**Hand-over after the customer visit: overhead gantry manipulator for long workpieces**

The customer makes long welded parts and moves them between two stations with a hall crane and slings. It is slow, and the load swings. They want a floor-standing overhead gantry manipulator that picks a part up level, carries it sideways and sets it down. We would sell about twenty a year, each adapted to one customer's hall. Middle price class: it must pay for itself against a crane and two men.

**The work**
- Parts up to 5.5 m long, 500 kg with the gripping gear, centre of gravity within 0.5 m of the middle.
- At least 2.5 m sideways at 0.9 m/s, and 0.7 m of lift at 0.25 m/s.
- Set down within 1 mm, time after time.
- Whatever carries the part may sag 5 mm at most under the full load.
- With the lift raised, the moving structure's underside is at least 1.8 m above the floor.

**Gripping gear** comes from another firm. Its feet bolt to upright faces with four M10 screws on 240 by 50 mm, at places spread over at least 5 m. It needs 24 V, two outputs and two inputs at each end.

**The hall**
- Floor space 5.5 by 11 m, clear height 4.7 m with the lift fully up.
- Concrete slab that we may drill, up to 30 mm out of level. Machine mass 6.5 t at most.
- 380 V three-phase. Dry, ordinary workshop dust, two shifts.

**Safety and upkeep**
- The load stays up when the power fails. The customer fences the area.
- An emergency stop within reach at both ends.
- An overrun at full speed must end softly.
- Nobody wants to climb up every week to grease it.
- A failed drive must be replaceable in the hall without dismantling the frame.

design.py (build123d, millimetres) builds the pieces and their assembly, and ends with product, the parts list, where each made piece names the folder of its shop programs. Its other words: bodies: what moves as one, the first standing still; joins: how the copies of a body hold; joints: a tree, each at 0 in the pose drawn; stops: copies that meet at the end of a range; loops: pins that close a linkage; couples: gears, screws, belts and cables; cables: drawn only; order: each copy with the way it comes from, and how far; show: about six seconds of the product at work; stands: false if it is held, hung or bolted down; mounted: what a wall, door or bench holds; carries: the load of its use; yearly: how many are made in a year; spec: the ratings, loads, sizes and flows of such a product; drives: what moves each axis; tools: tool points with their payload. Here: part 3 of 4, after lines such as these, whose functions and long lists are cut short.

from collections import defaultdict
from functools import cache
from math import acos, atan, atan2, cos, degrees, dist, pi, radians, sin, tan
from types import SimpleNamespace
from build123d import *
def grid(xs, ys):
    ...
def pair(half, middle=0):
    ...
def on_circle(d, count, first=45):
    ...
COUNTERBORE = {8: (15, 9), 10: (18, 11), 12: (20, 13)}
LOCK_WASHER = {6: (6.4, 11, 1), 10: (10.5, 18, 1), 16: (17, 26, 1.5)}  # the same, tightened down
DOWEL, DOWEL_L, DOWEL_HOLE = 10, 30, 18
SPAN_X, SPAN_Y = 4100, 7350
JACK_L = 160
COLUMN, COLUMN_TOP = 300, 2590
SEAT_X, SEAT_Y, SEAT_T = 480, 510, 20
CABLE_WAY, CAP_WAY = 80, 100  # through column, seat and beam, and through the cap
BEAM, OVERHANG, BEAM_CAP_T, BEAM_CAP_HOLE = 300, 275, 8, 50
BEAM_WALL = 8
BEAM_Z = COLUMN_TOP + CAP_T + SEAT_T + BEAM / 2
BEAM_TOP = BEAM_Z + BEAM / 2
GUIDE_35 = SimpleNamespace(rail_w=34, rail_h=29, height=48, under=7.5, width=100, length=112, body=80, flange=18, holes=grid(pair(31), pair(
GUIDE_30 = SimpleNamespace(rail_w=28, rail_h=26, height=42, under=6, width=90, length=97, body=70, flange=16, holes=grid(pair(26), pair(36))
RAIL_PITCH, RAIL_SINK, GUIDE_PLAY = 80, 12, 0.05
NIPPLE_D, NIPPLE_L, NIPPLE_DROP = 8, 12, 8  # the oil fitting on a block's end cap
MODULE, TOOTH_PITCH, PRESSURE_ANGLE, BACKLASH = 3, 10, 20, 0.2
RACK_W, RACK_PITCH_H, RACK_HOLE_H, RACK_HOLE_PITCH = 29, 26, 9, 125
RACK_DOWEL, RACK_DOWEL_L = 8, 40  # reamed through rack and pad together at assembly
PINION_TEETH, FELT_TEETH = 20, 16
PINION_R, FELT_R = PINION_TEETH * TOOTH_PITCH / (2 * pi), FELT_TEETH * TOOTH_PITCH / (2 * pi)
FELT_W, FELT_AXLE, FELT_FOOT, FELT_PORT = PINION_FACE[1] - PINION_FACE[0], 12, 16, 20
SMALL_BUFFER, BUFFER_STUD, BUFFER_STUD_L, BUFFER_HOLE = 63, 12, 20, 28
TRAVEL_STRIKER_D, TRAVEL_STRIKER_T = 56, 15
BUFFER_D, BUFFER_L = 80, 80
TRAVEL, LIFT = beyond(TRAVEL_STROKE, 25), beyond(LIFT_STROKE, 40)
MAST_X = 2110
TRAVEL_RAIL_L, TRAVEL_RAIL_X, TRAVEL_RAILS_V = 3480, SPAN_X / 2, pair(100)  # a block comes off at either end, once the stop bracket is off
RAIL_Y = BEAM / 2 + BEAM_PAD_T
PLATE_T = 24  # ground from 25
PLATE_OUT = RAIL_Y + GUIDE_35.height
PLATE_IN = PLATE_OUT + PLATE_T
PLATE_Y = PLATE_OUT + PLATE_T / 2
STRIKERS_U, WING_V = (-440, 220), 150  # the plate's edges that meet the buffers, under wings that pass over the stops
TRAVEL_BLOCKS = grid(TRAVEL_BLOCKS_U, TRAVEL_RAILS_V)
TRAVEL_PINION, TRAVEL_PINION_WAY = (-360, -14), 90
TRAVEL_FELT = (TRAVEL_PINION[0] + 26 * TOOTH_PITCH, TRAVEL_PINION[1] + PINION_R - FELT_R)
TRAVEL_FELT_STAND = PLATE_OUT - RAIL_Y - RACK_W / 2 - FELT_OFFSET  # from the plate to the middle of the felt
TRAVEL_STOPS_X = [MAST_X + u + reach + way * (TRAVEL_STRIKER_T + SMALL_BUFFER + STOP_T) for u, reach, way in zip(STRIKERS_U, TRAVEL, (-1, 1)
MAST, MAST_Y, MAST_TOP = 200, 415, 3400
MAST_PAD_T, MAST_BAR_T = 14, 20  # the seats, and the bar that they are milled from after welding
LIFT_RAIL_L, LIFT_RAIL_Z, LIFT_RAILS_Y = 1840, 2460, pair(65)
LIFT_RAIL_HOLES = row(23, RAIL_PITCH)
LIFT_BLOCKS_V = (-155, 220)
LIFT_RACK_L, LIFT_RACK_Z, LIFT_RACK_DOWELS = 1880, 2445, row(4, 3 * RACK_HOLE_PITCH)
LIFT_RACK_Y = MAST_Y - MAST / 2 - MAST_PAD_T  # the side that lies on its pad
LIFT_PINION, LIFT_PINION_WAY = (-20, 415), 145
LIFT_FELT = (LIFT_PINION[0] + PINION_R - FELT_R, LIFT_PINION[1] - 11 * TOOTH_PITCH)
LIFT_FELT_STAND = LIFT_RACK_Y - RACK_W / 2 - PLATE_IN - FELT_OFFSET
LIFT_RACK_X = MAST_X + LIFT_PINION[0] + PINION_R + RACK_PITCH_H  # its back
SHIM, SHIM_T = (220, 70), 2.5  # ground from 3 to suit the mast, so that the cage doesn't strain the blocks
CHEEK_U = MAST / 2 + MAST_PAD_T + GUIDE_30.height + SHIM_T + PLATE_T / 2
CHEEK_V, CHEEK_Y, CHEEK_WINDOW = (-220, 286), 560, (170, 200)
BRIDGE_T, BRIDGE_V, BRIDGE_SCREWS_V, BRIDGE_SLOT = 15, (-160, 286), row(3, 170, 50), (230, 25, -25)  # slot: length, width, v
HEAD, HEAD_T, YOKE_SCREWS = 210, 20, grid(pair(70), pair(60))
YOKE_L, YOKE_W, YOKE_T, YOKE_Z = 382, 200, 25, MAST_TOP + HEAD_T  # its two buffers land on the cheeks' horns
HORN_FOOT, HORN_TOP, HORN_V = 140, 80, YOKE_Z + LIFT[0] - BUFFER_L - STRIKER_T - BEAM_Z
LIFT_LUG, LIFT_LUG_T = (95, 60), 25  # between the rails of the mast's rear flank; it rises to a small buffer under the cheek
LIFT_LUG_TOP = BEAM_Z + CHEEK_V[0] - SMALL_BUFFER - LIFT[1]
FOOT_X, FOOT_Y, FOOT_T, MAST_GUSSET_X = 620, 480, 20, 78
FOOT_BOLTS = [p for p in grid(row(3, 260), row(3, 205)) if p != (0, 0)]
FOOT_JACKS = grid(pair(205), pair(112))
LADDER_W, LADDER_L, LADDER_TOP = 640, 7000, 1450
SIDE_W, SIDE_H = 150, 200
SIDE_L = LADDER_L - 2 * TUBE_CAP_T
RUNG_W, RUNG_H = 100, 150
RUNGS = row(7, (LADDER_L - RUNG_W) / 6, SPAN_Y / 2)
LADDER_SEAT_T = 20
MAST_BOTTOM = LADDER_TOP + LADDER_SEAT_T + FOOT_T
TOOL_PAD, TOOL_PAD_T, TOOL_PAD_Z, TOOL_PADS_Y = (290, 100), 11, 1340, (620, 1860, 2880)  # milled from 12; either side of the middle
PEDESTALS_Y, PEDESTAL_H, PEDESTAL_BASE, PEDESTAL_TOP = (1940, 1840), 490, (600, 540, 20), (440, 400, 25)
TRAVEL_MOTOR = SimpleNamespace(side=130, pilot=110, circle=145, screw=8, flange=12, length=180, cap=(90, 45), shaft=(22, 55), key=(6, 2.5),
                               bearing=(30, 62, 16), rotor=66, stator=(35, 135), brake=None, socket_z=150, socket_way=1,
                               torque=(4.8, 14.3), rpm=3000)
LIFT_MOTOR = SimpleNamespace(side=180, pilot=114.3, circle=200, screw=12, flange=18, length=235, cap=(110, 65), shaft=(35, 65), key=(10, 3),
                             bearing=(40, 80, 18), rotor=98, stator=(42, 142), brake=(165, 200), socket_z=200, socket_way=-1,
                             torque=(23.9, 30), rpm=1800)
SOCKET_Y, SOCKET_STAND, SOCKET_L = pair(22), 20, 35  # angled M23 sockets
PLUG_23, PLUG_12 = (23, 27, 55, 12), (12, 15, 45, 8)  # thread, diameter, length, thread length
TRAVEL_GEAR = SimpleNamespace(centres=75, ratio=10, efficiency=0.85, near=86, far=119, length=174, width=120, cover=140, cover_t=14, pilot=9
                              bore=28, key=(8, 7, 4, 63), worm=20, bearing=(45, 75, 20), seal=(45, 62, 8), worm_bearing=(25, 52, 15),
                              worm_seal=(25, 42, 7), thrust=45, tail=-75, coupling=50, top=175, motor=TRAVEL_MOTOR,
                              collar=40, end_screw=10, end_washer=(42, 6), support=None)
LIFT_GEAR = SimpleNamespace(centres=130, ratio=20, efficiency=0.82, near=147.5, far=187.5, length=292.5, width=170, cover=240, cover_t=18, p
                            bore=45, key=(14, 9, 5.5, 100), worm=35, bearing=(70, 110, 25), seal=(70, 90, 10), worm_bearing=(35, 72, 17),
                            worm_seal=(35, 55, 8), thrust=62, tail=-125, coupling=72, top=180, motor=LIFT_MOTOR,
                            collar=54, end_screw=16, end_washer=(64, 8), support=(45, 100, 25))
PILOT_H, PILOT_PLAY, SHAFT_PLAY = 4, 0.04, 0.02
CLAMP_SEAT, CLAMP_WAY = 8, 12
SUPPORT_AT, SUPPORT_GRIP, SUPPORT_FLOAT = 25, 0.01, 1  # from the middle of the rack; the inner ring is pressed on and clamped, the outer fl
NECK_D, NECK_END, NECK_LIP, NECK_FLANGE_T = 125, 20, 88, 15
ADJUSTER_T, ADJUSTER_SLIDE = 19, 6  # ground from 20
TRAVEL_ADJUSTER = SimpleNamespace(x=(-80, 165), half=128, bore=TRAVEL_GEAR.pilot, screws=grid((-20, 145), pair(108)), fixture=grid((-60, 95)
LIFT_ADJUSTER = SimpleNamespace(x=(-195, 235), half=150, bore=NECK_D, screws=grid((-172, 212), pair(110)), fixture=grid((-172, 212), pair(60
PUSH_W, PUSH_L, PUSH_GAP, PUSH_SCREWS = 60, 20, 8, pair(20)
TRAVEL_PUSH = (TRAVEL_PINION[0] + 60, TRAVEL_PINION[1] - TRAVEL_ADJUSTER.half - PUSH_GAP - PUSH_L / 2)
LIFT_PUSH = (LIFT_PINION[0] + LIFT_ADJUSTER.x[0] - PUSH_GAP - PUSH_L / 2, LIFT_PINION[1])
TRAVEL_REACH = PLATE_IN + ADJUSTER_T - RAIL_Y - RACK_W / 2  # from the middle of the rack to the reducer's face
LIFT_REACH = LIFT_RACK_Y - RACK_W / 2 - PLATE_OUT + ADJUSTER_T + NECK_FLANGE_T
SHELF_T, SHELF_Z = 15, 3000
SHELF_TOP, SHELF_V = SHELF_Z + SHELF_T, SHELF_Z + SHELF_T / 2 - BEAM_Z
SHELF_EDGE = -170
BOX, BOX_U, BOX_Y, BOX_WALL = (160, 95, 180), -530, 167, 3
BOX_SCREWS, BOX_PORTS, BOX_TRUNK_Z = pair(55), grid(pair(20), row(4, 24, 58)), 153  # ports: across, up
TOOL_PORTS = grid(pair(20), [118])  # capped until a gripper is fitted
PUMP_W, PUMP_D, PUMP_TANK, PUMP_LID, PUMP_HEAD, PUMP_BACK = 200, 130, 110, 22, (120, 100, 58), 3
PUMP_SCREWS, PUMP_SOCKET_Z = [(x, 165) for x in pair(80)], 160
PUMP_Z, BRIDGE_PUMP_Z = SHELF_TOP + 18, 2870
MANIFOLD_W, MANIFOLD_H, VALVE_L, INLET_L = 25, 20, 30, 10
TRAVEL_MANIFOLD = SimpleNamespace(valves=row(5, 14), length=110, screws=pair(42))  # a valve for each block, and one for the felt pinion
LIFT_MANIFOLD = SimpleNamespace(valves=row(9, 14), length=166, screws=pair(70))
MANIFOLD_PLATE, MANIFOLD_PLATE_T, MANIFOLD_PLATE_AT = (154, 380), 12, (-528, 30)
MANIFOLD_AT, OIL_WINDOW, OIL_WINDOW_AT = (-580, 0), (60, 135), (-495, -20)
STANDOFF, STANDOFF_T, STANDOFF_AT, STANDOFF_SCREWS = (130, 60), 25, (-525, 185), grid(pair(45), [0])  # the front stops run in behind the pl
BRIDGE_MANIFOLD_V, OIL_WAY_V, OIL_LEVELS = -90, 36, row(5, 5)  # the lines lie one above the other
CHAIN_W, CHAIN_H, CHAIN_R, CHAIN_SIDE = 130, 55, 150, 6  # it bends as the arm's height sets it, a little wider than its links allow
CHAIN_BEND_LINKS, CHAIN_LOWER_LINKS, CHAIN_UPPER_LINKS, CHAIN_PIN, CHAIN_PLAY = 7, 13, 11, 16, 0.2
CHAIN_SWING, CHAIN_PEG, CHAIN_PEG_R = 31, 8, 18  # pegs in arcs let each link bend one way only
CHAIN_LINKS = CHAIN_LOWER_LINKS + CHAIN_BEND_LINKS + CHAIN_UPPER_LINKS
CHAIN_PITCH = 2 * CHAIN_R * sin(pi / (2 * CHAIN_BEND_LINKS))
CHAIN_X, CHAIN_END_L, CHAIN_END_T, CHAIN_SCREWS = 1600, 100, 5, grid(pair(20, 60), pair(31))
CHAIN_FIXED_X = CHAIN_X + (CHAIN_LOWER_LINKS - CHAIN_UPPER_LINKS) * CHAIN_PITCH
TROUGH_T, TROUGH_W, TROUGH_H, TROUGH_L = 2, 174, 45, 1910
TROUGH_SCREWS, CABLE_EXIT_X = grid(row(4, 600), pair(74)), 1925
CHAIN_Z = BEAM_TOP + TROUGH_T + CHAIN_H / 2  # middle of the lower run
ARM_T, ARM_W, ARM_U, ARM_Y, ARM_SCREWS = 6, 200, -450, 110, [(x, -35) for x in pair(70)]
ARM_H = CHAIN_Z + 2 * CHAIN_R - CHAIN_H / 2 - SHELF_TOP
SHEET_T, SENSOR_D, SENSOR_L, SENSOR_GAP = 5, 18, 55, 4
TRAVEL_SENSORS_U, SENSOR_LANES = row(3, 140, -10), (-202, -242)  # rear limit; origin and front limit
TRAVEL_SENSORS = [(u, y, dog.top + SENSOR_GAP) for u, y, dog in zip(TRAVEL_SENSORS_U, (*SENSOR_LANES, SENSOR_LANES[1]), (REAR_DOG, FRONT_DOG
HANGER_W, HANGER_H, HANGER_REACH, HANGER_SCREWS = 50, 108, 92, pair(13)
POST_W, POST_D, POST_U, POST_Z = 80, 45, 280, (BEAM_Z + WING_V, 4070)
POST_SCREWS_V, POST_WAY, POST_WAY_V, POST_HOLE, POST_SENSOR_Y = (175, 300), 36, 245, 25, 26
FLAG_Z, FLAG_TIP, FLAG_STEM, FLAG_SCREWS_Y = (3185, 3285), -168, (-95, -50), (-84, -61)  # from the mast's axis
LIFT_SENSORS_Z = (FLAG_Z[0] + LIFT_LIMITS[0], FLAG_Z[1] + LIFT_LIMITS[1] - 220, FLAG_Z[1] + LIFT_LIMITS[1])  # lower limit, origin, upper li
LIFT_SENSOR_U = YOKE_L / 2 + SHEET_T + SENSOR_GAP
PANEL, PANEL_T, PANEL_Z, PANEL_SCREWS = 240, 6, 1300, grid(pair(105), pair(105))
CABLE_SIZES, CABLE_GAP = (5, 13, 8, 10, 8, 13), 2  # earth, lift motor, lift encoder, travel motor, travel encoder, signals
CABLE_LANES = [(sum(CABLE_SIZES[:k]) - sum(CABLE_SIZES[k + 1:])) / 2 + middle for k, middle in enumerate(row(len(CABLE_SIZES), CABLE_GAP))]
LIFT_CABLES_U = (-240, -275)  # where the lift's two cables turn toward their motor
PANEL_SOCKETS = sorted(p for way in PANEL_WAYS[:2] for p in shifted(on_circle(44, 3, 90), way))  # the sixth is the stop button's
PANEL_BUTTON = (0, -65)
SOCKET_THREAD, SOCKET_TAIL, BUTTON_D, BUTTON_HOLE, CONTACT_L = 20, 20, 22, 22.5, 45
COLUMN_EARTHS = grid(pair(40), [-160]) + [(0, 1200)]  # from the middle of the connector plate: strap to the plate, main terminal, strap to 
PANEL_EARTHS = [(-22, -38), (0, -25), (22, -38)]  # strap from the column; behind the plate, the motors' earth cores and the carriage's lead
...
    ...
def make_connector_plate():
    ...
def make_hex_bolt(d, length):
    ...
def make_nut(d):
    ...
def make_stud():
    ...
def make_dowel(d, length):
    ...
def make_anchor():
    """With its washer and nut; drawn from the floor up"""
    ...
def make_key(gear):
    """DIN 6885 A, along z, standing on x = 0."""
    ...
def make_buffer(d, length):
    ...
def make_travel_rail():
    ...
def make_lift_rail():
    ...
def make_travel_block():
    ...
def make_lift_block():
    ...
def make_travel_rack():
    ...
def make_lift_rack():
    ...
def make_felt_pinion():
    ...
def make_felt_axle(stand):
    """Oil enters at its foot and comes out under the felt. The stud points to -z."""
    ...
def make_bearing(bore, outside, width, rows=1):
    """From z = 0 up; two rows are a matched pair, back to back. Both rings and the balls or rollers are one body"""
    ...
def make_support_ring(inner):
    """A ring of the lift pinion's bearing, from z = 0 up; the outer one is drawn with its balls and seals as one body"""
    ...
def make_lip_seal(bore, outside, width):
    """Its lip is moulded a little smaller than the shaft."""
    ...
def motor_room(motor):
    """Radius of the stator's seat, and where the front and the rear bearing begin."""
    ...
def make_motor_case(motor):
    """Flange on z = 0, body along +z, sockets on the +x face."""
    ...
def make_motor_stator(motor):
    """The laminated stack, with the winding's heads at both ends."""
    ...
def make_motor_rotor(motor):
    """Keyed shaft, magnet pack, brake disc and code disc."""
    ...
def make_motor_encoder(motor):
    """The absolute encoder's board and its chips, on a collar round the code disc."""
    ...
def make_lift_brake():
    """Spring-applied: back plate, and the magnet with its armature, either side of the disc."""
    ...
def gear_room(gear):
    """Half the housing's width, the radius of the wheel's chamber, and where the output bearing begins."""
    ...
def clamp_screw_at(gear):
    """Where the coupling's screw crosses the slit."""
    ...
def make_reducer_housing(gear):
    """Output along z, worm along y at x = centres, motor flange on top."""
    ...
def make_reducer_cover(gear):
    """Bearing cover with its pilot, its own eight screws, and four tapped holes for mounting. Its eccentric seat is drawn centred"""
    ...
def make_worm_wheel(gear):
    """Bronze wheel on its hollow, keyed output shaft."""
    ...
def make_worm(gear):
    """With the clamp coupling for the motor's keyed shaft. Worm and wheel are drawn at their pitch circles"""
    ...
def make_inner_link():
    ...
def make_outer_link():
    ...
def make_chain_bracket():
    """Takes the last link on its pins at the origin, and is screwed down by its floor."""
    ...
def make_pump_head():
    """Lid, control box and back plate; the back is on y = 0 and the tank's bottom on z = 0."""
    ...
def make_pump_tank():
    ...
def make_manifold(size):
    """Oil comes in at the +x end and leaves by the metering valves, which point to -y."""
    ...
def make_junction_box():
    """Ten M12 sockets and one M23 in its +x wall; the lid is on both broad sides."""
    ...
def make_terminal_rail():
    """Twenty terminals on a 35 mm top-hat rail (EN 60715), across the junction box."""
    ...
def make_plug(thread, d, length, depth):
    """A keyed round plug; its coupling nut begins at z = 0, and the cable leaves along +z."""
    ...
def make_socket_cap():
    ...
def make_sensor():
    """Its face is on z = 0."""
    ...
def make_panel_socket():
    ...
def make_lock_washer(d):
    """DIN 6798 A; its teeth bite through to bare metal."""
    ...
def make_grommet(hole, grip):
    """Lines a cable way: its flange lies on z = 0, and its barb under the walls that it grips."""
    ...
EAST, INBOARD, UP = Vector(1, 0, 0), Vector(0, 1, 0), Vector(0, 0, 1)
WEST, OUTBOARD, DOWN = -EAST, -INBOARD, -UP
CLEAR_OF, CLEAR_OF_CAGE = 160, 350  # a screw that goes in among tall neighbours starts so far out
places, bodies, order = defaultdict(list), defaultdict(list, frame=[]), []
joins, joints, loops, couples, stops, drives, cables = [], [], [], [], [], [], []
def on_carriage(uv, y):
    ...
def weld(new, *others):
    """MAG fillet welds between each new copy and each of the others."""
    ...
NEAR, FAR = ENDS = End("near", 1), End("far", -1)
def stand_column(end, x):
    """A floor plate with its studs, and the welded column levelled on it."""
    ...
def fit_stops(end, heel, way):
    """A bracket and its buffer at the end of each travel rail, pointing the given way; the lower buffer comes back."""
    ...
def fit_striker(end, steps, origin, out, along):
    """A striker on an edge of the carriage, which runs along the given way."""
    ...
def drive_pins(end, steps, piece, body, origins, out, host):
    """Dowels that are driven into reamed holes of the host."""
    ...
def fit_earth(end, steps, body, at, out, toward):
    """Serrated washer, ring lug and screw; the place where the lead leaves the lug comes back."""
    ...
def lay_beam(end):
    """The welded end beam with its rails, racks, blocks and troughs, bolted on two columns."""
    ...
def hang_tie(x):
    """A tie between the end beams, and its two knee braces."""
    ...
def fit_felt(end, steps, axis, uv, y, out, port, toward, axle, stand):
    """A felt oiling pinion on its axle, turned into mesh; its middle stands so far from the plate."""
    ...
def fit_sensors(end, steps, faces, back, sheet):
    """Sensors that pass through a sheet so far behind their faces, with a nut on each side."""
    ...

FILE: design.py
def fit_pump(end, steps, origin, out, screw):
    """It has a socket on each side: one takes the plug and the other a cap."""
    across, socket = out.cross(UP), origin + out * (PUMP_D / 2) + UP * PUMP_SOCKET_Z
    pump = end.put("Pump head", end.carriage, [origin], UP, across, "x") + end.put("Pump tank", end.carriage, [origin], UP, across, "x")
    end.step(steps, pump, out * 250)
    end.screws(steps, 6, screw, end.carriage, [origin + across * x + UP * z + out * PUMP_BACK for x, z in PUMP_SCREWS], out)
    for piece, side in (("Plug M12", -across), ("Socket cap", across)):
        end.fit(steps, piece, end.carriage, [socket + side * (PUMP_HEAD[0] / 2)], side, travel=20)


MANIFOLD_FACE = PLATE_IN + STANDOFF_T + MANIFOLD_PLATE_T
TRAVEL_MANIFOLD_AT = on_carriage(MANIFOLD_AT, MANIFOLD_FACE + MANIFOLD_H / 2)
LIFT_MANIFOLD_AT = on_carriage((0, BRIDGE_MANIFOLD_V), CHEEK_Y + BRIDGE_T + MANIFOLD_H / 2)


def fit_manifold(end, piece, size, middle, inlet):
    end.fit(order, piece, end.carriage, [middle], INBOARD, inlet, "z")
    end.screws(order, 5, 25, end.carriage, [middle + inlet * s + INBOARD * (MANIFOLD_H / 2) for s in size.screws], INBOARD)


def chain_pins(rolled=0):
    """The (x, z) of each pin from the fixed end, along lower run, half circle and upper run, when the bend has rolled so far."""
    run = CHAIN_LOWER_LINKS * CHAIN_PITCH - rolled

    def place(along):
        turned = min(max(along - run, 0) / CHAIN_R, pi)
        return CHAIN_FIXED_X - min(along, run) - CHAIN_R * sin(turned) + max(along - run - pi * CHAIN_R, 0), CHAIN_Z + CHAIN_R * (1 - cos(turned))
    pins, along = [place(0)], 0
    for _ in range(CHAIN_LINKS):
        for _ in range(6):  # on along the curve, until the chord is one pitch
            along += CHAIN_PITCH - dist(place(along), pins[-1])
        pins.append(place(along))
    return pins


def chain_angles(pins):
    """How far the chain is bent at each pin."""
    headings = [0] + [degrees(atan2(z1 - z0, x0 - x1)) for (x0, z0), (x1, z1) in zip(pins, pins[1:])] + [180]
    return [(b - a + 180) % 360 - 180 for a, b in zip(headings, headings[1:])]


def lay_chain(end):
    """Outer and inner links in turn, from a bracket in the trough to one that is screwed to the carriage's arm."""
    pins, on = [Vector(x, 0, z) for x, z in chain_pins()], "frame"
    chain, end.links = end.put("Chain bracket", on, pins[:1]), []
    for k, (pin, bent) in enumerate(zip(pins, chain_angles(chain_pins()))):
        if k < CHAIN_LINKS:
            body, along = f"{end.name} link {k + 1}", (pins[k + 1] - pin).normalized()
            chain += end.put("Inner link" if k % 2 else "Outer link", body, [pin], along.cross(INBOARD), along)
            end.links.append((body, pin + along * (CHAIN_PITCH / 2), along))
        else:
            body = f"{end.name} chain end"
            chain += end.put("Chain bracket", body, [pin])
        end.joint(f"chain {k}", "hinge", on, body, pin, INBOARD, range=[round(-bent, 2), round(CHAIN_SWING - bent, 2)], limp=True)
        on = body
    for screw in CHAIN_SCREWS[::3]:
        loops.append({"between": [on, end.carriage], "at": list(end.point(pins[-1] + (*screw, (CHAIN_END_T - CHAIN_H) / 2))), "axis": list(UP)})
    end.step(order, chain, UP * 300)
    end.screws(order, 6, 16, "frame", [pins[0] + (x, y, CHAIN_END_T - CHAIN_H / 2) for x, y in CHAIN_SCREWS], UP)


def hang_carriage(end):
    """Plate, cheeks and shelf, built on the bench and screwed to the four travel blocks."""
    own, body = [], end.carriage
    [base] = end.fit(own, f"{end.name.title()} carriage plate", body, [on_carriage((0, 0), PLATE_Y)], OUTBOARD, EAST, "z")
    drive_pins(end, own, "Datum pin", body, [on_carriage(p, PLATE_OUT + DOWEL_HOLE - 1) for p in PLATE_PINS], OUTBOARD, base)
    end.fit(own, "Cheek dowel", body, [on_carriage(p, PLATE_IN - DOWEL_L / 2) for p in CHEEK_DOWELS + CHEEK_SLOTS], INBOARD, travel=40)  # a light fit, shut in at both ends
    cheeks = end.fit(own, "Cheek", body, [on_carriage((u, 0), MAST_Y) for u in pair(CHEEK_U)], EAST, INBOARD, "z", INBOARD)
    end.screws(own, 12, 35, body, [on_carriage(p, PLATE_OUT + COUNTERBORE[12][1]) for p in CHEEK_SCREWS], OUTBOARD)
    for cheek, inward in zip(cheeks, (EAST, WEST)):
        drive_pins(end, own, "Datum pin", body, [on_carriage((0, v), MAST_Y + y) - inward * (CHEEK_U - PLATE_T / 2 + DOWEL_HOLE) for y, v in CHEEK_PINS], inward, cheek)
    end.travel_strikers = []
    for u, out in zip(STRIKERS_U, (WEST, EAST)):
        seats = [on_carriage((u, v), PLATE_Y) for v in TRAVEL_RAILS_V]
        end.travel_strikers.append(end.fit(own, "Travel striker", body, seats, out, travel=40)[0])
        end.screws(own, 8, 20, body, [p + out * (TRAVEL_STRIKER_T - COUNTERBORE[8][1]) for p in seats], out, singly=True)
    end.travel_felt = fit_felt(end, own, "travel", TRAVEL_FELT, PLATE_OUT, OUTBOARD, UP, UP, "Felt axle", TRAVEL_FELT_STAND)
    end.lift_felt = fit_felt(end, own, "lift", LIFT_FELT, PLATE_IN, INBOARD, WEST, EAST, "Long felt axle", LIFT_FELT_STAND)
    end.fit(own, "Shelf", body, [(MAST_X, 0, SHELF_Z + SHELF_T / 2)], even="z", way=OUTBOARD)
    end.screws(own, 8, 30, body, [on_carriage(p, PLATE_IN - COUNTERBORE[8][1]) for p in SHELF_SCREWS], INBOARD)
    end.shelf_earth = fit_earth(end, own, body, (MAST_X + SHELF_EARTH[0], SHELF_EARTH[1], SHELF_TOP), UP, WEST)
    box = Vector(MAST_X + BOX_U, BOX_Y, SHELF_TOP)
    end.step(own, end.put("Junction box", body, [box]) + end.put("Terminal rail", body, [box]), UP * 100)
    end.screws(own, 6, 25, body, [box + (u, 0, -SHELF_T) for u in BOX_SCREWS], DOWN)
    end.group(order, "carriage", own, INBOARD * 600)
    end.screws(order, 10, 25, body, [on_carriage(p, PLATE_IN - COUNTERBORE[10][1]) for p in BLOCK_SCREWS], INBOARD, singly=True, clear=CLEAR_OF_CAGE)
    end.travel_buffers = [fit_stops(end, heel, way) for heel, way in zip(TRAVEL_STOPS_X, (EAST, WEST))]

def hang_mast(end):
    """The welded mast with its rails, blocks and rack, shut into the carriage's cage."""
    own, body, half = [], end.mast, MAST / 2
    axis = Vector(MAST_X, MAST_Y, 0)
    [mast] = end.fit(own, "Mast", body, [axis], even="x")
    rails = lambda out, off, z: [axis + out * (half + off) + (0, y, z) for y in LIFT_RAILS_Y]
    screw_x = LIFT_RACK_X - RACK_HOLE_H
    for out in (EAST, WEST):
        for place, away in zip(rails(out, 0, LIFT_RAIL_Z), (OUTBOARD, INBOARD)):  # the shoulders lie toward the middle of the flank
            weld(end.fit(own, "Lift rail pad", body, [place], out, away.cross(out), "x"), mast)
    [rack_pad] = end.fit(own, "Lift rack pad", body, [(screw_x, MAST_Y - half, LIFT_RACK_Z)], OUTBOARD, UP, "x")
    weld([rack_pad], mast)
    [foot] = end.fit(own, "Mast foot", body, [axis + UP * (MAST_BOTTOM - FOOT_T)], way=DOWN)  # after the seats are milled, as it would be in the cutter's way
    [head] = end.fit(own, "Mast head", body, [axis + UP * MAST_TOP])
    [lug] = end.fit(own, "Lift lug", body, [axis + (half + LIFT_LUG[0] / 2, 0, LIFT_LUG_TOP - LIFT_LUG_T)], way=EAST)
    weld([foot, head, lug], mast)
    for toe in (INBOARD, OUTBOARD):
        end.gussets(own, "Mast gusset", body, [axis + toe * half + (u, 0, MAST_BOTTOM) for u in pair(MAST_GUSSET_X)], toe, UP, foot, mast)
    for out in (EAST, WEST):
        end.fit(own, "Lift rail", body, rails(out, MAST_PAD_T, LIFT_RAIL_Z), out, UP)
        end.screws(own, 8, 25, body, [p for z in LIFT_RAIL_HOLES for p in rails(out, MAST_PAD_T + GUIDE_30.rail_h - RAIL_SINK, LIFT_RAIL_Z + z)], out)
    for v in LIFT_BLOCKS_V:
        blocks = [name for out in (EAST, WEST) for name in end.put("Lift block", end.carriage, rails(out, MAST_PAD_T, BEAM_Z + v), out, UP if v < 0 else DOWN)]
        end.step(own, blocks, UP * (MAST_TOP + GUIDE_30.length - BEAM_Z - v))
    [end.lift_rack] = end.fit(own, "Lift rack", body, [(LIFT_RACK_X, LIFT_RACK_Y, LIFT_RACK_Z)], OUTBOARD, UP, "x")
    end.screws(own, 8, 30, body, [(screw_x, LIFT_RACK_Y - RACK_W + COUNTERBORE[8][1], LIFT_RACK_Z + z) for z in rack_holes(LIFT_RACK_L)], OUTBOARD)
    drive_pins(end, own, "Rack dowel", body, [(screw_x, LIFT_RACK_Y - RACK_W + RACK_DOWEL_L, LIFT_RACK_Z + z) for z in LIFT_RACK_DOWELS], OUTBOARD, rack_pad)
    end.group(order, "mast", own, INBOARD * 500)
    for out in (EAST, WEST):
        end.fit(order, "Block shim", end.carriage, [axis + out * (CHEEK_U - PLATE_T / 2 - SHIM_T) + UP * (BEAM_Z + v) for v in LIFT_BLOCKS_V], out, INBOARD, way=INBOARD, travel=300)
        end.screws(order, 10, 40, end.carriage, [axis + out * (CHEEK_U + PLATE_T / 2) + (0, y, BEAM_Z + v) for y, v in CHEEK_BLOCK_SCREWS], out)
    front = CHEEK_Y + BRIDGE_T
    end.fit(order, "Bridge", end.carriage, [on_carriage((0, 0), front)], OUTBOARD, EAST, "x", INBOARD)
    end.screws(order, 10, 30, end.carriage, [on_carriage(p, front) for p in grid(pair(CHEEK_U), BRIDGE_SCREWS_V)], INBOARD)
    end.horn_strikers = [fit_striker(end, order, on_carriage((u, HORN_V), MAST_Y), UP, INBOARD) for u in pair(CHEEK_U)]
    end.upper_stop = [lug, *end.fit(order, "Small buffer", end.carriage, [on_carriage((CHEEK_U, CHEEK_V[0]), MAST_Y)], DOWN, travel=BUFFER_STUD_L + 5)]
    own, yoke = [], axis + UP * (YOKE_Z + YOKE_T / 2)
    end.fit(own, "Buffer yoke", body, [yoke], even="z")
    end.yoke_buffers = end.fit(own, "Buffer", body, [yoke + (u, 0, -YOKE_T / 2) for u in pair(CHEEK_U)], DOWN, travel=BUFFER_STUD_L + 5)
    end.fit(own, "Flag", body, [yoke + EAST * (YOKE_L + SHEET_T) / 2], EAST, INBOARD, "z")
    end.screws(own, 6, 16, body, [yoke + (YOKE_L / 2 + SHEET_T, y, 0) for y in FLAG_SCREWS_Y], EAST, washers=True)
    end.group(order, "buffer yoke", own, UP * 300)
    end.screws(order, 16, 45, body, [yoke + (u, y, YOKE_T / 2) for u, y in YOKE_SCREWS], UP)


def fit_drive(end, axis, gear, size, uv, y, out, toward, reach, push):
    """Reducer, pinion shaft and motor on their adjusting plate, which is pushed toward the rack and screwed down.

    The plate lies on the carriage at y, and `out` points away from the carriage."""
    own, name, motor, body = [], axis.title(), gear.motor, end.carriage
    slow, fast = f"{end.name} {axis} pinion", f"{end.name} {axis} rotor"
    seat = on_carriage(uv, y)
    top = seat + out * ADJUSTER_T
    face = top + out * (NECK_FLANGE_T if gear.support else 0)
    middle, teeth = face + out * (gear.width / 2), face - out * reach
    worm_axis = middle + EAST * gear.centres
    unit = end.put(f"{name} reducer housing", body, [middle], OUTBOARD, EAST, "z")
    [wheel] = end.put(f"{name} worm wheel", slow, [middle], out, toward)
    [worm] = end.put(f"{name} worm", fast, [middle], OUTBOARD, EAST, "z")
    bearing, width = gear_room(gear)[2], gear.worm_bearing[2]
    for side in (out, -out):
        unit += end.put(f"{name} reducer cover", body, [middle], side)
        unit += end.put(f"{name} wheel bearing", body, [middle + side * bearing], side)
        unit += end.put(f"{name} wheel seal", body, [middle + side * (bearing + gear.bearing[2] + 2)], side)
    unit += end.put(f"{name} worm bearing", body, [worm_axis + UP * gear.tail])
    unit += end.put(f"{name} thrust bearing", body, [worm_axis + UP * gear.thrust])
    unit += end.put(f"{name} worm seal", body, [worm_axis + UP * (gear.thrust + 2 * width + 2)])
    end.step(own, unit + [wheel, worm], UP * 100)
    keyed, (_, tip, key_at, _) = [], shaft_sizes(gear, reach)
    [pinion] = end.fit(keyed, f"{name} pinion", slow, [teeth], out, toward)
    if gear.support:
        [inner], outer = (end.put(f"Pinion bearing {ring}", on, [teeth + out * SUPPORT_AT], out) for ring, on in (("inner", slow), ("outer", body)))
        end.step(keyed, [inner] + outer, out * tip)
        joins.append([inner, pinion, "press"])
        end.fit(keyed, "Bearing spacer", slow, [teeth + out * SUPPORT_END], out, travel=tip)
    [key] = end.fit(keyed, f"{name} key", slow, [teeth + out * key_at + toward * (gear.bore / 2 - gear.key[2])], out, toward, way=toward, travel=20)
    joins.append([key, pinion, "press"])  # the key is tapped into a P9 keyway, and the hollow shaft shuts it in
    end.group(own, f"{axis} pinion shaft", keyed, -out * (tip + 20))
    back = face + out * (gear.width + PILOT_H)
    end.fit(own, f"{name} end washer", slow, [back], out, travel=20)
    end.fit(own, f"Lock washer M{gear.end_screw}", slow, [back + out * gear.end_washer[1]], out, travel=20)
    end.screws(own, gear.end_screw, 25 if gear.end_screw == 10 else 35, slow, [back + out * (gear.end_washer[1] + LOCK_WASHER[gear.end_screw][2])], out)
    if gear.support:
        end.fit(own, "Bearing flange", body, [teeth], out, EAST, way=-out, travel=reach + 30)
    end.fit(own, f"{name} adjuster", body, [seat], out, EAST, way=-out, travel=reach + 30)
    end.screws(own, gear.screw, 35 if gear.support else 20, body, [seat + out * COUNTERBORE[gear.screw][1] + (u, 0, v) for u, v in on_circle(gear.circle, 4)], -out)
    flange = worm_axis + UP * gear.top
    [case] = unit = end.put(f"{name} motor case", body, [flange], UP, out)
    [rotor] = end.put(f"{name} motor rotor", fast, [flange], UP, out)
    for part in ("stator", "encoder", "brake") if motor.brake else ("stator", "encoder"):
        unit = unit + end.put(f"{name} motor {part}", body, [flange], UP, out)
    unit += end.put(f"{name} motor bearing", body, [flange + UP * z for z in motor_room(motor)[1:]])
    end.step(own, unit + [rotor], UP * 100)
    _, up, across = clamp_screw_at(gear)
    end.fit(own, "Screw M6x20", fast, [worm_axis + (CLAMP_SEAT, -end.side * across, up)], EAST, travel=gear.coupling + 20)
    joins.append([rotor, worm, "clamp"])
    end.screws(own, motor.screw, 25 if motor.screw == 8 else 35, body, [flange + (dx, dy, motor.flange) for dx, dy in on_circle(motor.circle, 4)], UP)
    end.group(order, f"{axis} drive", own, -toward * 8, out * 500)
    end.screws(order, size.screw, 40, body, [top + (u, 0, v) for u, v in size.screws], out, washers=True, singly=True, clear=CLEAR_OF_CAGE)
    block_at = on_carriage(push, y)
    end.fit(order, "Push block", body, [block_at], out, toward, travel=60)
    end.screws(order, 6, 30, body, [block_at + out * PUSH_L + out.cross(toward) * s for s in PUSH_SCREWS], out)
    behind = block_at + out * (PUSH_L / 2) - toward * (PUSH_L / 2)
    end.fit(order, "Push nut", body, [behind], -toward, out.cross(toward), travel=20)
    end.fit(order, "Push bolt", body, [behind - toward * (40 - PUSH_L - PUSH_GAP)], -toward, out.cross(toward), travel=40)
    way = UP * motor.socket_way
    sockets = [flange + out * (motor.side / 2 + SOCKET_STAND) + (dx, 0, motor.socket_z) + way * (SOCKET_L - PLUG_23[3]) for dx in SOCKET_Y]
    end.fit(order, "Plug M23", body, sockets, way, travel=20)
    slide, (felt_joint, felt) = f"{end.name} {axis}", getattr(end, f"{axis}_felt")
    pinion_joint = end.joint(f"{axis} pinion", "hinge", body, slow, middle, INBOARD)
    rotor_joint = end.joint(f"{axis} rotor", "hinge", body, fast, flange, UP)
    rack = getattr(end, f"{axis}_rack")
    couples.append({"follows": pinion_joint, "drive": slide, "ratio": -360 / (PINION_TEETH * TOOTH_PITCH), "between": [pinion, rack]})
    couples.append({"follows": felt_joint, "drive": slide, "ratio": -360 / (FELT_TEETH * TOOTH_PITCH), "between": [felt, rack]})
    couples.append({"follows": rotor_joint, "drive": pinion_joint, "ratio": gear.ratio * end.side, "between": [worm, wheel], "unit": True})
    force = lambda torque: round(torque * gear.ratio * gear.efficiency / PINION_R * 1000, -1)
    # The ladder ties the two ends, so the controller moves two axes, each by two motors in step that share its load.
    # Both motors are listed on the near end's joint, each with its own rating; the axis has twice that.
    drives.append({"joint": f"{NEAR.name} {axis}", "by": [case, rotor], "rated": force(motor.torque[0]), "peak": force(motor.torque[1]),
                   "speed": motor.rpm / 60 / gear.ratio * PINION_TEETH * TOOTH_PITCH, "brake": bool(motor.brake)})
    return [p + way * PLUG_23[2] for p in sockets]


def equip_carriage(end):
    """Chain arm, pumps, sensors and plugs."""
    body, arm = end.carriage, Vector(MAST_X + ARM_U, ARM_Y, SHELF_TOP)
    end.fit(order, "Chain arm", body, [arm], even="x", way=OUTBOARD, travel=400)
    end.screws(order, 8, 20, body, [arm + (x, y, ARM_T) for x, y in ARM_SCREWS], UP)
    end.screws(order, 6, 12, body, [(CHAIN_X + x, y, SHELF_TOP + ARM_H + CHAIN_END_T) for x, y in CHAIN_SCREWS], UP)
    fit_pump(end, order, Vector(arm.X, ARM_Y, PUMP_Z), OUTBOARD, 10)
    fit_pump(end, order, Vector(MAST_X, CHEEK_Y + BRIDGE_T, BRIDGE_PUMP_Z), INBOARD, 16)
    end.fit(order, "Standoff", body, [on_carriage(STANDOFF_AT, PLATE_IN)], INBOARD)
    end.fit(order, "Manifold plate", body, [on_carriage((0, 0), MANIFOLD_FACE - MANIFOLD_PLATE_T / 2)], OUTBOARD, EAST, "z", INBOARD)
    end.screws(order, 8, 50, body, [on_carriage(p, MANIFOLD_FACE) for p in MANIFOLD_FIXING], INBOARD)
    fit_manifold(end, "Travel manifold", TRAVEL_MANIFOLD, TRAVEL_MANIFOLD_AT, UP)
    fit_manifold(end, "Lift manifold", LIFT_MANIFOLD, LIFT_MANIFOLD_AT, EAST)
    end.fit(order, "Sensor hanger", body, [(MAST_X + u, SHELF_EDGE, SHELF_TOP) for u in TRAVEL_SENSORS_U], even="x", way=OUTBOARD)
    end.screws(order, 6, 12, body, [(MAST_X + u + du, SHELF_EDGE - SHEET_T, SHELF_Z + SHELF_T / 2) for u in TRAVEL_SENSORS_U for du in HANGER_SCREWS], OUTBOARD)
    for u, y, z in TRAVEL_SENSORS:
        fit_sensors(end, order, [Vector(MAST_X + u, y, z)], UP, SHELF_TOP - HANGER_H - z)
    own = []
    end.fit(own, "Switch post", body, [on_carriage((POST_U, 0), PLATE_IN)], INBOARD, UP)
    fit_sensors(end, own, [Vector(MAST_X + LIFT_SENSOR_U, PLATE_IN + POST_SENSOR_Y, z) for z in LIFT_SENSORS_Z], EAST, POST_U - POST_W / 2 - LIFT_SENSOR_U)
    end.group(order, "switch post", own, EAST * 200)
    end.screws(order, 8, 20, body, [on_carriage(p, PLATE_IN + SHEET_T) for p in POST_SCREWS], INBOARD)
    end.fit(order, "Post grommet", body, [on_carriage((POST_U, POST_WAY_V), PLATE_IN + SHEET_T)], INBOARD, travel=50)
    wall = Vector(MAST_X + BOX_U + BOX[0] / 2, BOX_Y, SHELF_TOP)
    end.fit(order, "Plug M12", body, [wall + (0, y, z) for y, z in BOX_PORTS], EAST, travel=20)
    end.fit(order, "Socket cap", body, [wall + (0, y, z) for y, z in TOOL_PORTS], EAST, travel=20)
    end.fit(order, "Plug M23", body, [wall + UP * BOX_TRUNK_Z], EAST, travel=20)


PANEL_BACK = Vector(SPAN_X + COLUMN / 2, 0, PANEL_Z)


def fit_panel(end):
    own, front = [], PANEL_BACK + EAST * PANEL_T
    end.fit(own, "Connector plate", "frame", [PANEL_BACK + EAST * (PANEL_T / 2)], EAST, INBOARD, "z")
    end.fit(own, "Panel socket", "frame", [front + (0, *p) for p in PANEL_SOCKETS], EAST, travel=40)
    end.fit(own, "Stop button", "frame", [front + (0, *PANEL_BUTTON)], EAST, travel=40)
    end.fit(own, "Contact block", "frame", [PANEL_BACK + (0, *PANEL_BUTTON)], WEST, travel=40)
    sides = ((front, EAST, OUTBOARD), (PANEL_BACK, WEST, INBOARD), (PANEL_BACK, WEST, UP))
    end.panel_earths = [fit_earth(end, own, "frame", face + (0, *p), out, toward) for p, (face, out, toward) in zip(PANEL_EARTHS, sides)]
    end.group(order, "connector plate", own, EAST * 100)
    end.screws(order, 6, 12, "frame", [front + (0, *p) for p in PANEL_SCREWS], EAST)
    end.column_earths = [fit_earth(end, order, "frame", PANEL_BACK + (0, *p), EAST, toward) for p, toward in zip(COLUMN_EARTHS, (UP, DOWN, UP))]


def hang_ladder():
    """The welded ladder, raised under both masts and bolted to their feet."""
    own, middle = [], LADDER_TOP - SIDE_H / 2
    body = NEAR.mast
    xs = pair((LADDER_W - SIDE_W) / 2, MAST_X)
    sides = NEAR.fit(own, "Ladder side", body, [(x, SPAN_Y / 2, middle) for x in xs], OUTBOARD)
    shorts = {end: end.fit(own, "Ladder end", body, [(x, SPAN_Y / 2, middle) for x in xs], OUTBOARD, even="x") for end in ENDS}
    rungs = NEAR.fit(own, "Rung", body, [(MAST_X, y, LADDER_TOP - SIDE_H + RUNG_H / 2) for y in RUNGS], EAST, way=DOWN, travel=200)
    weld(rungs[1:-1], *sides)
    for end, rung in zip(ENDS, (rungs[0], rungs[-1])):
        for x, side, short, out in zip(xs, sides, shorts[end], (WEST, EAST)):
            [cap] = end.fit(own, "Ladder cap", body, [(x, (SPAN_Y - SIDE_L) / 2, middle)], OUTBOARD)
            pads = end.fit(own, "Tool pad", body, [(x + out.X * SIDE_W / 2, SPAN_Y / 2 - y, TOOL_PAD_Z) for y in TOOL_PADS_Y], out)
            weld(pads, side)
            weld([side, rung, cap, pads[-1]], short)  # the outer pad lies across the splice
        weld(end.fit(own, "Ladder seat", body, [(MAST_X, MAST_Y, LADDER_TOP)]), *shorts[end])
    for end in ENDS:
        end.screws(own, 12, 16, body, [(MAST_X, MAST_Y, LADDER_TOP + LADDER_SEAT_T)], UP)  # its head finds the foot's guide slot
    NEAR.group(order, "ladder", own, DOWN * 200)
    for end in ENDS:
        end.screws(order, 16, 40, body, [(MAST_X + x, MAST_Y + y, MAST_BOTTOM) for x, y in FOOT_BOLTS], UP, washers=True, singly=True)
        end.fit(order, "Levelling nut", end.mast, [(MAST_X + x, MAST_Y + y, MAST_BOTTOM) for x, y in FOOT_JACKS], travel=40)
        end.fit(order, "Levelling bolt", end.mast, [(MAST_X + x, MAST_Y + y, MAST_BOTTOM - FOOT_T + 60) for x, y in FOOT_JACKS], travel=70, singly=True)
    for end, piece, y in zip(ENDS, ("Yellow test weight", "Rusty test weight"), PEDESTALS_Y):
        [weight] = end.fit(order, piece, body, [(MAST_X, y, LADDER_TOP)])
        joins.extend([weight, side, "rests"] for side in sides)


def course(end, body, d, *corners):
    """Points and headings of a cable along straight runs, bent at each corner to a little over three diameters."""
    corners, points = [Vector(c) for c in corners], []
    ways = [(b - a).normalized() for a, b in zip(corners, corners[1:])]
    points.append((corners[0], ways[0]))
    for corner, before, after in zip(corners[1:], ways, ways[1:]):
        leg = 3.4 * d * tan(radians(before.get_angle(after)) / 2)
        points += [(corner - before * leg, before), (corner + after * leg, after)]
    points.append((corners[-1], ways[-1]))
    return [[body, list(end.point(p)), list(end.way(w))] for p, w in points]


def run_cables(end, travel_plugs, lift_plugs):
    """Up the rear column, along the beam's floor and through the chain; then the short leads in the column and on the carriage."""
    body, top = end.carriage, CHAIN_Z + 2 * CHAIN_R
    lead = lambda d, finish, *corners, on=body: cables.append({"d": d, "finish": finish, "through": course(end, on, d, *corners)})
    wall = Vector(MAST_X + BOX_U + BOX[0] / 2, BOX_Y, SHELF_TOP)
    trunk = wall + (PLUG_23[2], 0, BOX_TRUNK_Z)
    (travel_code, travel_power), (lift_code, lift_power) = travel_plugs, lift_plugs
    over = BEAM_Z + LIFT_PINION[1] + LIFT_GEAR.top
    to_lift = lambda plug, x, z: lambda y: [(x, y, top), (x + 110, plug.Y, z), (plug.X, plug.Y, z), plug]
    to_travel = lambda plug: lambda y: [(plug.X, y, top), (plug.X, plug.Y, top), plug]
    to_box = lambda y: [(trunk.X + 48, y, top), (trunk.X + 48, BOX_Y, top), (trunk.X + 48, BOX_Y, trunk.Z), trunk]
    to_shelf = lambda y: [(end.shelf_earth.X, y, top), end.shelf_earth]
    runs = [to_shelf, to_lift(lift_power, MAST_X + LIFT_CABLES_U[0], over - 12), to_lift(lift_code, MAST_X + LIFT_CABLES_U[1], over + 10),
            to_travel(travel_power), to_travel(travel_code), to_box]
    tail, floor, out_x = PANEL_BACK + EAST * (PANEL_T - SOCKET_TAIL), BEAM_Z - BEAM / 2 + BEAM_WALL, CABLE_EXIT_X + 10
    (strap_lug, core_lug, carriage_lug), (lower_lug, _, upper_lug) = end.panel_earths, end.column_earths
    starts = [[carriage_lug, (SPAN_X - 30, carriage_lug.Y, carriage_lug.Z), (SPAN_X - 30, CABLE_LANES[0], BEAM_Z - 700)]]
    starts += [[tail + (0, y, z), (SPAN_X, y, PANEL_Z + z)] for y, z in PANEL_SOCKETS]
    for d, start, rest, lane in zip(CABLE_SIZES, starts, runs, CABLE_LANES):
        rise = course(end, "frame", d, *start, (SPAN_X, lane, BEAM_Z - 500), (SPAN_X, lane, floor + 60),
                      (SPAN_X - 300, lane, floor + d / 2 + 1), (out_x, lane, floor + d / 2 + 1), (out_x, lane, CHAIN_Z), (CHAIN_FIXED_X, lane, CHAIN_Z))
        inside = [[link, list(end.point(middle + INBOARD * lane)), list(along)] for link, middle, along in end.links]
        cables.append({"d": d, "finish": "green rubber" if rest is to_shelf else "black rubber", "through": rise + inside + course(end, body, d, (CHAIN_X, lane, top), *rest(lane))})
    contact, socket = PANEL_BACK + (-CONTACT_L, *PANEL_BUTTON), tail + (0, *PANEL_SOCKETS[-1])
    lead(5, "yellow rubber", contact, contact + WEST * 30, (contact.X - 30, socket.Y, socket.Z), socket, on="frame")
    power = tail + (0, PANEL_SOCKETS[0][0], PANEL_SOCKETS[0][1] + 8)
    lead(3, "green rubber", core_lug, core_lug + WEST * 30, (core_lug.X - 30, power.Y, power.Z), power, on="frame")
    lead(5, "green rubber", lower_lug, (strap_lug.X + 20, lower_lug.Y, lower_lug.Z), strap_lug + EAST * 20, strap_lug, on="frame")
    x, z = SPAN_X + OVERHANG + 20, end.beam_earth.Z + 20
    lead(5, "green rubber", upper_lug, (x, 0, upper_lug.Z), (x, 0, z), (end.beam_earth.X, 0, z), end.beam_earth, on="frame")
    ports, low = [wall + (PLUG_12[2], y, z) for y, z in BOX_PORTS], SHELF_TOP + 4
    for k, (port, (u, lane, z)) in enumerate(zip(ports[:3], TRAVEL_SENSORS)):
        x, y, sensor = port.X + 100 + 12 * k, -125 + 12 * k, Vector(MAST_X + u, lane, z + SENSOR_L + 3)
        lead(5, "black rubber", port, (x, port.Y, port.Z), (x, 100, port.Z), (x, -20, low), (x, y, low), (sensor.X, y, low), (sensor.X, lane, low), sensor)
    for k, (port, z) in enumerate(zip(ports[4:7], LIFT_SENSORS_Z)):
        x, y, lane = MAST_X + POST_U - 4 + 6 * k, PLATE_IN + POST_SENSOR_Y, BOX_Y + 20 - 10 * k
        level, sensor = BEAM_Z + POST_WAY_V, Vector(MAST_X + LIFT_SENSOR_U + SENSOR_L + 3, y, z)
        lead(5, "black rubber", port, port + EAST * 40, (port.X + 170, lane, level), (x, lane, level), (x, y, level), (x, y, z), sensor)
    pump = Vector(MAST_X + ARM_U + PUMP_HEAD[0] / 2 + PLUG_12[2], ARM_Y - PUMP_D / 2, PUMP_Z + PUMP_SOCKET_Z)
    lead(5, "black rubber", ports[3], (pump.X + 30, ports[3].Y, ports[3].Z), (pump.X + 30, pump.Y, pump.Z), pump)
    pump, beside = Vector(MAST_X - PUMP_HEAD[0] / 2 - PLUG_12[2], CHEEK_Y + BRIDGE_T + PUMP_D / 2, BRIDGE_PUMP_Z + PUMP_SOCKET_Z), MAST_X - CHEEK_U - 40
    x, y, z = ports[7].X + 95, PLATE_IN + 20, top - 50
    lead(5, "black rubber", ports[7], (x, ports[7].Y, ports[7].Z), (x, ports[7].Y, z), (x, y, z), (beside, y, z), (beside, y, pump.Z + 15), (beside, pump.Y, pump.Z), pump)


def run_oil_lines(end):
    """Each pump feeds a manifold, and each of its valves one guide block or a felt pinion."""
    line = lambda *corners: cables.append({"d": 4, "finish": "white plastic", "through": course(end, end.carriage, 4, *corners)})
    at = lambda u, y, v: on_carriage((u, v), y)
    outlet_z, beside = PUMP_TANK + PUMP_LID / 2, PUMP_W / 2 + INLET_L
    outlet, inlet = Vector(MAST_X + ARM_U - beside, ARM_Y - PUMP_D / 2, PUMP_Z + outlet_z), TRAVEL_MANIFOLD_AT + UP * (TRAVEL_MANIFOLD.length / 2 + INLET_L)
    x = MAST_X + BOX_U - BOX[0] / 2 - 16
    line(outlet, (x, outlet.Y, outlet.Z), (x, inlet.Y, outlet.Z), (x, inlet.Y, SHELF_TOP), (inlet.X, inlet.Y, BEAM_TOP), inlet)
    outlet, inlet = Vector(MAST_X + beside, CHEEK_Y + BRIDGE_T + PUMP_D / 2, BRIDGE_PUMP_Z + outlet_z), LIFT_MANIFOLD_AT + EAST * (LIFT_MANIFOLD.length / 2 + INLET_L)
    line(outlet, outlet + EAST * 20, (outlet.X + 20, inlet.Y, inlet.Z), inlet)
    # Travel: through the window, then over the pinion and along the carriage plate's back
    y, reach = PLATE_OUT - NIPPLE_DROP, GUIDE_35.length / 2 + NIPPLE_L
    block_end = lambda u, v, way: [at(u + way * (reach + 50), y, v), at(u + way * reach, y, v)]
    (front_low, front_high, rear_low, rear_high), felt = TRAVEL_BLOCKS, at(TRAVEL_FELT[0], y, TRAVEL_FELT[1] + FELT_PORT)
    ends = [block_end(*front_low, 1), [felt], block_end(*rear_low, -1), block_end(*rear_high, -1), block_end(*front_high, 1)]
    window, pinion = MAST_X + OIL_WINDOW_AT[0], MAST_X + TRAVEL_PINION[0] - PINION_R
    for v, level, last in zip(TRAVEL_MANIFOLD.valves, OIL_LEVELS, ends):
        valve, z = TRAVEL_MANIFOLD_AT + (VALVE_L, 0, v), BEAM_Z + OIL_WAY_V + level
        line(valve, (window, valve.Y, valve.Z), (window, y, valve.Z), (pinion, y, z), (last[0].X, y, z), *last)
    # Lift: through the bridge's slot, then between mast and cheeks
    gap, flank, reach = (CHEEK_Y + MAST_Y + MAST / 2) / 2, MAST / 2 + MAST_PAD_T + GUIDE_30.height - NIPPLE_DROP, GUIDE_30.length / 2 + NIPPLE_L
    (outer, inner), (low, high), valves = [MAST_Y + y for y in LIFT_RAILS_Y], LIFT_BLOCKS_V, [LIFT_MANIFOLD_AT + (u, 0, VALVE_L) for u in LIFT_MANIFOLD.valves]
    nipples, through = [(inner, low + reach), (outer, low + reach), (outer, high - reach), (inner, high - reach)], BEAM_Z + BRIDGE_SLOT[2]
    for u, four in ((-flank, valves[1:5]), (flank, valves[5:])):
        for valve, level, (y, v) in zip(four, OIL_LEVELS, nipples):
            z = through + level
            line(valve, (valve.X, valve.Y, z), (valve.X, gap, z), (MAST_X + u, gap, z), (MAST_X + u, y, z), at(u, y, v))
    valve, z, felt = valves[0], through + OIL_LEVELS[-1], at(LIFT_FELT[0] - FELT_PORT, PLATE_IN + FELT_FOOT / 2, LIFT_FELT[1])
    line(valve, (valve.X, valve.Y, z), (valve.X, gap, z), (valve.X, gap, felt.Z), (MAST_X - flank, gap, felt.Z), (MAST_X - flank, felt.Y, felt.Z), felt)


for end in ENDS:
    for x in (0, SPAN_X):
        stand_column(end, x)
    lay_beam(end)
for x in (0, SPAN_X):
    hang_tie(x)
for end in ENDS:
    travel = end.joint("travel", "slide", "frame", end.carriage, (MAST_X, RAIL_Y, BEAM_Z), EAST, range=TRAVEL)
    lift = end.joint("lift", "slide", end.carriage, end.mast, (MAST_X, MAST_Y, BEAM_Z), UP, range=LIFT)
    lay_chain(end)
    hang_carriage(end)
    hang_mast(end)
    travel_plugs = fit_drive(end, "travel", TRAVEL_GEAR, TRAVEL_ADJUSTER, TRAVEL_PINION, PLATE_IN, INBOARD, UP, TRAVEL_REACH, TRAVEL_PUSH)
    lift_plugs = fit_drive(end, "lift", LIFT_GEAR, LIFT_ADJUSTER, LIFT_PINION, PLATE_OUT, OUTBOARD, EAST, LIFT_REACH, LIFT_PUSH)
    equip_carriage(end)
    fit_panel(end)
    run_cables(end, travel_plugs, lift_plugs)
    run_oil_lines(end)
    stops += [{"joint": travel, "at": at, "between": [a, b]} for at, a, b in zip(TRAVEL, end.travel_strikers, end.travel_buffers)]
    stops += [{"joint": lift, "at": at, "between": both} for at, both in zip(LIFT, ([end.yoke_buffers[0], end.horn_strikers[0]], end.upper_stop))]
hang_ladder()
loops.append({"between": [FAR.mast, NEAR.mast], "at": [MAST_X, SPAN_Y - MAST_Y, LADDER_TOP + LADDER_SEAT_T + 6], "axis": list(UP), "type": "slot", "along": list(INBOARD)})


STRAIGHT_PINS = (0, CHAIN_LINKS - 5, CHAIN_LINKS)


def cross(start, finish, lift, seconds):
    count, steps = abs(finish - start), []
    rest = bent = chain_angles(chain_pins())
    for k in range(1, count + 1):
        pins = chain_pins((start + (finish - start) * k / count) * CHAIN_PITCH / 6)
        move = {"near travel": round(pins[-1][0] - CHAIN_X, 3), "near lift": round(lift[0] + (lift[1] - lift[0]) * k / count, 1)}
        before, bent = bent, chain_angles(pins)
        turning = [n for n in range(CHAIN_LINKS) if n not in STRAIGHT_PINS and (k == 1 or abs(bent[n] - before[n]) > 0.001)]
        move.update({f"{end.name} chain {n}": round(bent[n] - rest[n], 3) for end in ENDS for n in turning})
        steps.append({"move": move, "seconds": round(seconds * (acos(1 - 2 * k / count) - acos(1 - 2 * (k - 1) / count)) / pi, 3), "steady": True})
    return steps


def copies(piece, shape):
    return [place * shape for place in places[piece]]


if __name__ == "__main__":
    assembly = Compound(children=[
        *copies("Floor plate", make_floor_plate()),  # Floor plate
        *copies("Anchor", make_anchor()),  # Anchor
        *copies("Stud", make_stud()),  # Stud
        *copies("Base plate", make_base_plate()),  # Base plate
        *copies("Front column", make_front_column()),  # Front column
        *copies("Outrigger", make_outrigger()),  # Outrigger
        *copies("Outrigger cap", make_outrigger_cap()),  # Outrigger cap
        *copies("Strut", make_strut()),  # Strut
        *copies("Column cap", make_column_cap()),  # Column cap
        *copies("Base gusset", make_base_gusset()),  # Base gusset
        *copies("Head gusset", make_head_gusset()),  # Head gusset
        *copies("Brace pad", make_brace_pad()),  # Brace pad
        *copies("Jack bolt", make_hex_bolt(24, JACK_L)),  # Jack bolt
        *copies("Rear column", make_rear_column()),  # Rear column
        *copies("Near beam", make_near_beam()),  # Near beam
        *copies("Beam cap", make_beam_cap()),  # Beam cap
        *copies("Beam seat", make_beam_seat()),  # Beam seat

        *copies("Tie pad", make_tie_pad()),  # Tie pad
        *copies("Travel rail pad", make_travel_rail_pad()),  # Travel rail pad
        *copies("Travel rack pad", make_travel_rack_pad()),  # Travel rack pad
        *copies("Stop pad", make_stop_pad()),  # Stop pad
        *copies("Travel rail", make_travel_rail()),  # Travel rail
        *copies("Travel rack", make_travel_rack()),  # Travel rack
        *copies("Rack dowel", make_dowel(RACK_DOWEL, RACK_DOWEL_L)),  # Rack dowel
        *copies("Travel block", make_travel_block()),  # Travel block
        *copies("Trough", make_trough()),  # Trough
        *copies("Trough grommet", make_grommet(CABLE_WAY, TROUGH_T + BEAM_WALL)),  # Trough grommet
        *copies("Seat grommet", make_grommet(CABLE_WAY, SEAT_T + BEAM_WALL)),  # Seat grommet
        *copies("Dog", make_dog()),  # Dog
        *copies("Rear dog", make_rear_dog()),  # Rear dog
        *copies("Cap jack", make_hex_bolt(16, 70)),  # Cap jack
        *copies("Far beam", make_far_beam()),  # Far beam
        *copies("Tie", make_tie()),  # Tie
        *copies("Tie end", make_tie_end()),  # Tie end
        *copies("Tie flange", make_tie_flange()),  # Tie flange
        *copies("Brace", make_brace()),  # Brace
        *copies("Brace flange", make_brace_flange()),  # Brace flange
        *copies("Chain bracket", make_chain_bracket()),  # Chain bracket
        *copies("Outer link", make_outer_link()),  # Outer link
        *copies("Inner link", make_inner_link()),  # Inner link
        *copies("Near carriage plate", make_near_carriage_plate()),  # Near carriage plate
        *copies("Far carriage plate", make_far_carriage_plate()),  # Far carriage plate
        *copies("Cheek dowel", make_dowel(DOWEL, DOWEL_L)),  # Cheek dowel
        *copies("Datum pin", make_dowel(DOWEL, DOWEL_L)),  # Datum pin
        *copies("Cheek", make_cheek()),  # Cheek
        *copies("Stop bracket", make_stop_bracket()),  # Stop bracket
        *copies("Travel striker", make_travel_striker()),  # Travel striker
        *copies("Small buffer", make_buffer(SMALL_BUFFER, SMALL_BUFFER)),  # Small buffer
        *copies("Lift lug", make_lift_lug()),  # Lift lug
        *copies("Striker", make_striker()),  # Striker
        *copies("Buffer", make_buffer(BUFFER_D, BUFFER_L)),  # Buffer
        *copies("Felt pinion", make_felt_pinion()),  # Felt pinion
        *copies("Felt axle", make_felt_axle(TRAVEL_FELT_STAND)),  # Felt axle
        *copies("Long felt axle", make_felt_axle(LIFT_FELT_STAND)),  # Long felt axle
        *copies("Shelf", make_shelf()),  # Shelf
        *copies("Junction box", make_junction_box()),  # Junction box
        *copies("Terminal rail", make_terminal_rail()),  # Terminal rail
        *copies("Mast foot", make_mast_foot()),  # Mast foot
        *copies("Mast", make_mast()),  # Mast
        *copies("Mast head", make_mast_head()),  # Mast head
        *copies("Buffer yoke", make_buffer_yoke()),  # Buffer yoke
        *copies("Mast gusset", make_mast_gusset()),  # Mast gusset
        *copies("Lift rail pad", make_lift_rail_pad()),  # Lift rail pad
        *copies("Lift rack pad", make_lift_rack_pad()),  # Lift rack pad
        *copies("Lift rail", make_lift_rail()),  # Lift rail
        *copies("Lift block", make_lift_block()),  # Lift block
        *copies("Lift rack", make_lift_rack()),  # Lift rack
        *copies("Flag", make_flag()),  # Flag
        *copies("Block shim", make_block_shim()),  # Block shim
        *copies("Bridge", make_bridge()),  # Bridge
        *copies("Travel reducer housing", make_reducer_housing(TRAVEL_GEAR)),  # Travel reducer housing
        *copies("Travel worm wheel", make_worm_wheel(TRAVEL_GEAR)),  # Travel worm wheel
        *copies("Travel worm", make_worm(TRAVEL_GEAR)),  # Travel worm
        *copies("Travel reducer cover", make_reducer_cover(TRAVEL_GEAR)),  # Travel reducer cover
        *copies("Travel wheel bearing", make_bearing(*TRAVEL_GEAR.bearing)),  # Travel wheel bearing
        *copies("Travel wheel seal", make_lip_seal(*TRAVEL_GEAR.seal)),  # Travel wheel seal
        *copies("Travel worm bearing", make_bearing(*TRAVEL_GEAR.worm_bearing)),  # Travel worm bearing
        *copies("Travel thrust bearing", make_bearing(*TRAVEL_GEAR.worm_bearing, 2)),  # Travel thrust bearing
        *copies("Travel worm seal", make_lip_seal(*TRAVEL_GEAR.worm_seal)),  # Travel worm seal
        *copies("Travel adjuster", make_travel_adjuster()),  # Travel adjuster
        *copies("Travel pinion", make_travel_pinion()),  # Travel pinion
        *copies("Travel key", make_key(TRAVEL_GEAR)),  # Travel key
        *copies("Travel end washer", make_travel_end_washer()),  # Travel end washer
        *copies("Lock washer M10", make_lock_washer(10)),  # Lock washer M10
        *copies("Travel motor case", make_motor_case(TRAVEL_MOTOR)),  # Travel motor case
        *copies("Travel motor rotor", make_motor_rotor(TRAVEL_MOTOR)),  # Travel motor rotor
        *copies("Travel motor stator", make_motor_stator(TRAVEL_MOTOR)),  # Travel motor stator
        *copies("Travel motor encoder", make_motor_encoder(TRAVEL_MOTOR)),  # Travel motor encoder
        *copies("Travel motor bearing", make_bearing(*TRAVEL_MOTOR.bearing)),  # Travel motor bearing
        *copies("Push block", make_push_block()),  # Push block
        *copies("Push nut", make_nut(10)),  # Push nut
        *copies("Push bolt", make_hex_bolt(10, 40)),  # Push bolt
        *copies("Plug M23", make_plug(*PLUG_23)),  # Plug M23
        *copies("Lift reducer housing", make_reducer_housing(LIFT_GEAR)),  # Lift reducer housing
        *copies("Lift worm wheel", make_worm_wheel(LIFT_GEAR)),  # Lift worm wheel
        *copies("Lift worm", make_worm(LIFT_GEAR)),  # Lift worm
        *copies("Lift reducer cover", make_reducer_cover(LIFT_GEAR)),  # Lift reducer cover
        *copies("Lift wheel bearing", make_bearing(*LIFT_GEAR.bearing)),  # Lift wheel bearing
        *copies("Lift wheel seal", make_lip_seal(*LIFT_GEAR.seal)),  # Lift wheel seal
        *copies("Lift worm bearing", make_bearing(*LIFT_GEAR.worm_bearing)),  # Lift worm bearing
        *copies("Lift thrust bearing", make_bearing(*LIFT_GEAR.worm_bearing, 2)),  # Lift thrust bearing
        *copies("Lift worm seal", make_lip_seal(*LIFT_GEAR.worm_seal)),  # Lift worm seal
        *copies("Lift adjuster", make_lift_adjuster()),  # Lift adjuster
        *copies("Lift pinion", make_lift_pinion()),  # Lift pinion
        *copies("Pinion bearing inner", make_support_ring(True)),  # Pinion bearing inner
        *copies("Pinion bearing outer", make_support_ring(False)),  # Pinion bearing outer
        *copies("Bearing spacer", make_bearing_spacer()),  # Bearing spacer
        *copies("Bearing flange", make_bearing_flange()),  # Bearing flange
        *copies("Lift key", make_key(LIFT_GEAR)),  # Lift key
        *copies("Lift end washer", make_lift_end_washer()),  # Lift end washer
        *copies("Lock washer M16", make_lock_washer(16)),  # Lock washer M16
        *copies("Lift motor case", make_motor_case(LIFT_MOTOR)),  # Lift motor case
        *copies("Lift motor rotor", make_motor_rotor(LIFT_MOTOR)),  # Lift motor rotor
        *copies("Lift motor stator", make_motor_stator(LIFT_MOTOR)),  # Lift motor stator
        *copies("Lift motor encoder", make_motor_encoder(LIFT_MOTOR)),  # Lift motor encoder
        *copies("Lift motor brake", make_lift_brake()),  # Lift motor brake
        *copies("Lift motor bearing", make_bearing(*LIFT_MOTOR.bearing)),  # Lift motor bearing
        *copies("Chain arm", make_chain_arm()),  # Chain arm
        *copies("Pump head", make_pump_head()),  # Pump head
        *copies("Pump tank", make_pump_tank()),  # Pump tank
        *copies("Plug M12", make_plug(*PLUG_12)),  # Plug M12
        *copies("Socket cap", make_socket_cap()),  # Socket cap
        *copies("Standoff", make_standoff()),  # Standoff
        *copies("Manifold plate", make_manifold_plate()),  # Manifold plate
        *copies("Travel manifold", make_manifold(TRAVEL_MANIFOLD)),  # Travel manifold
        *copies("Lift manifold", make_manifold(LIFT_MANIFOLD)),  # Lift manifold
        *copies("Sensor hanger", make_sensor_hanger()),  # Sensor hanger
        *copies("Sensor", make_sensor()),  # Sensor
        *copies("Sensor nut", make_nut(18)),  # Sensor nut
        *copies("Switch post", make_switch_post()),  # Switch post
        *copies("Post grommet", make_grommet(POST_WAY, SHEET_T + PLATE_T)),  # Post grommet
        *copies("Connector plate", make_connector_plate()),  # Connector plate
        *copies("Panel socket", make_panel_socket()),  # Panel socket
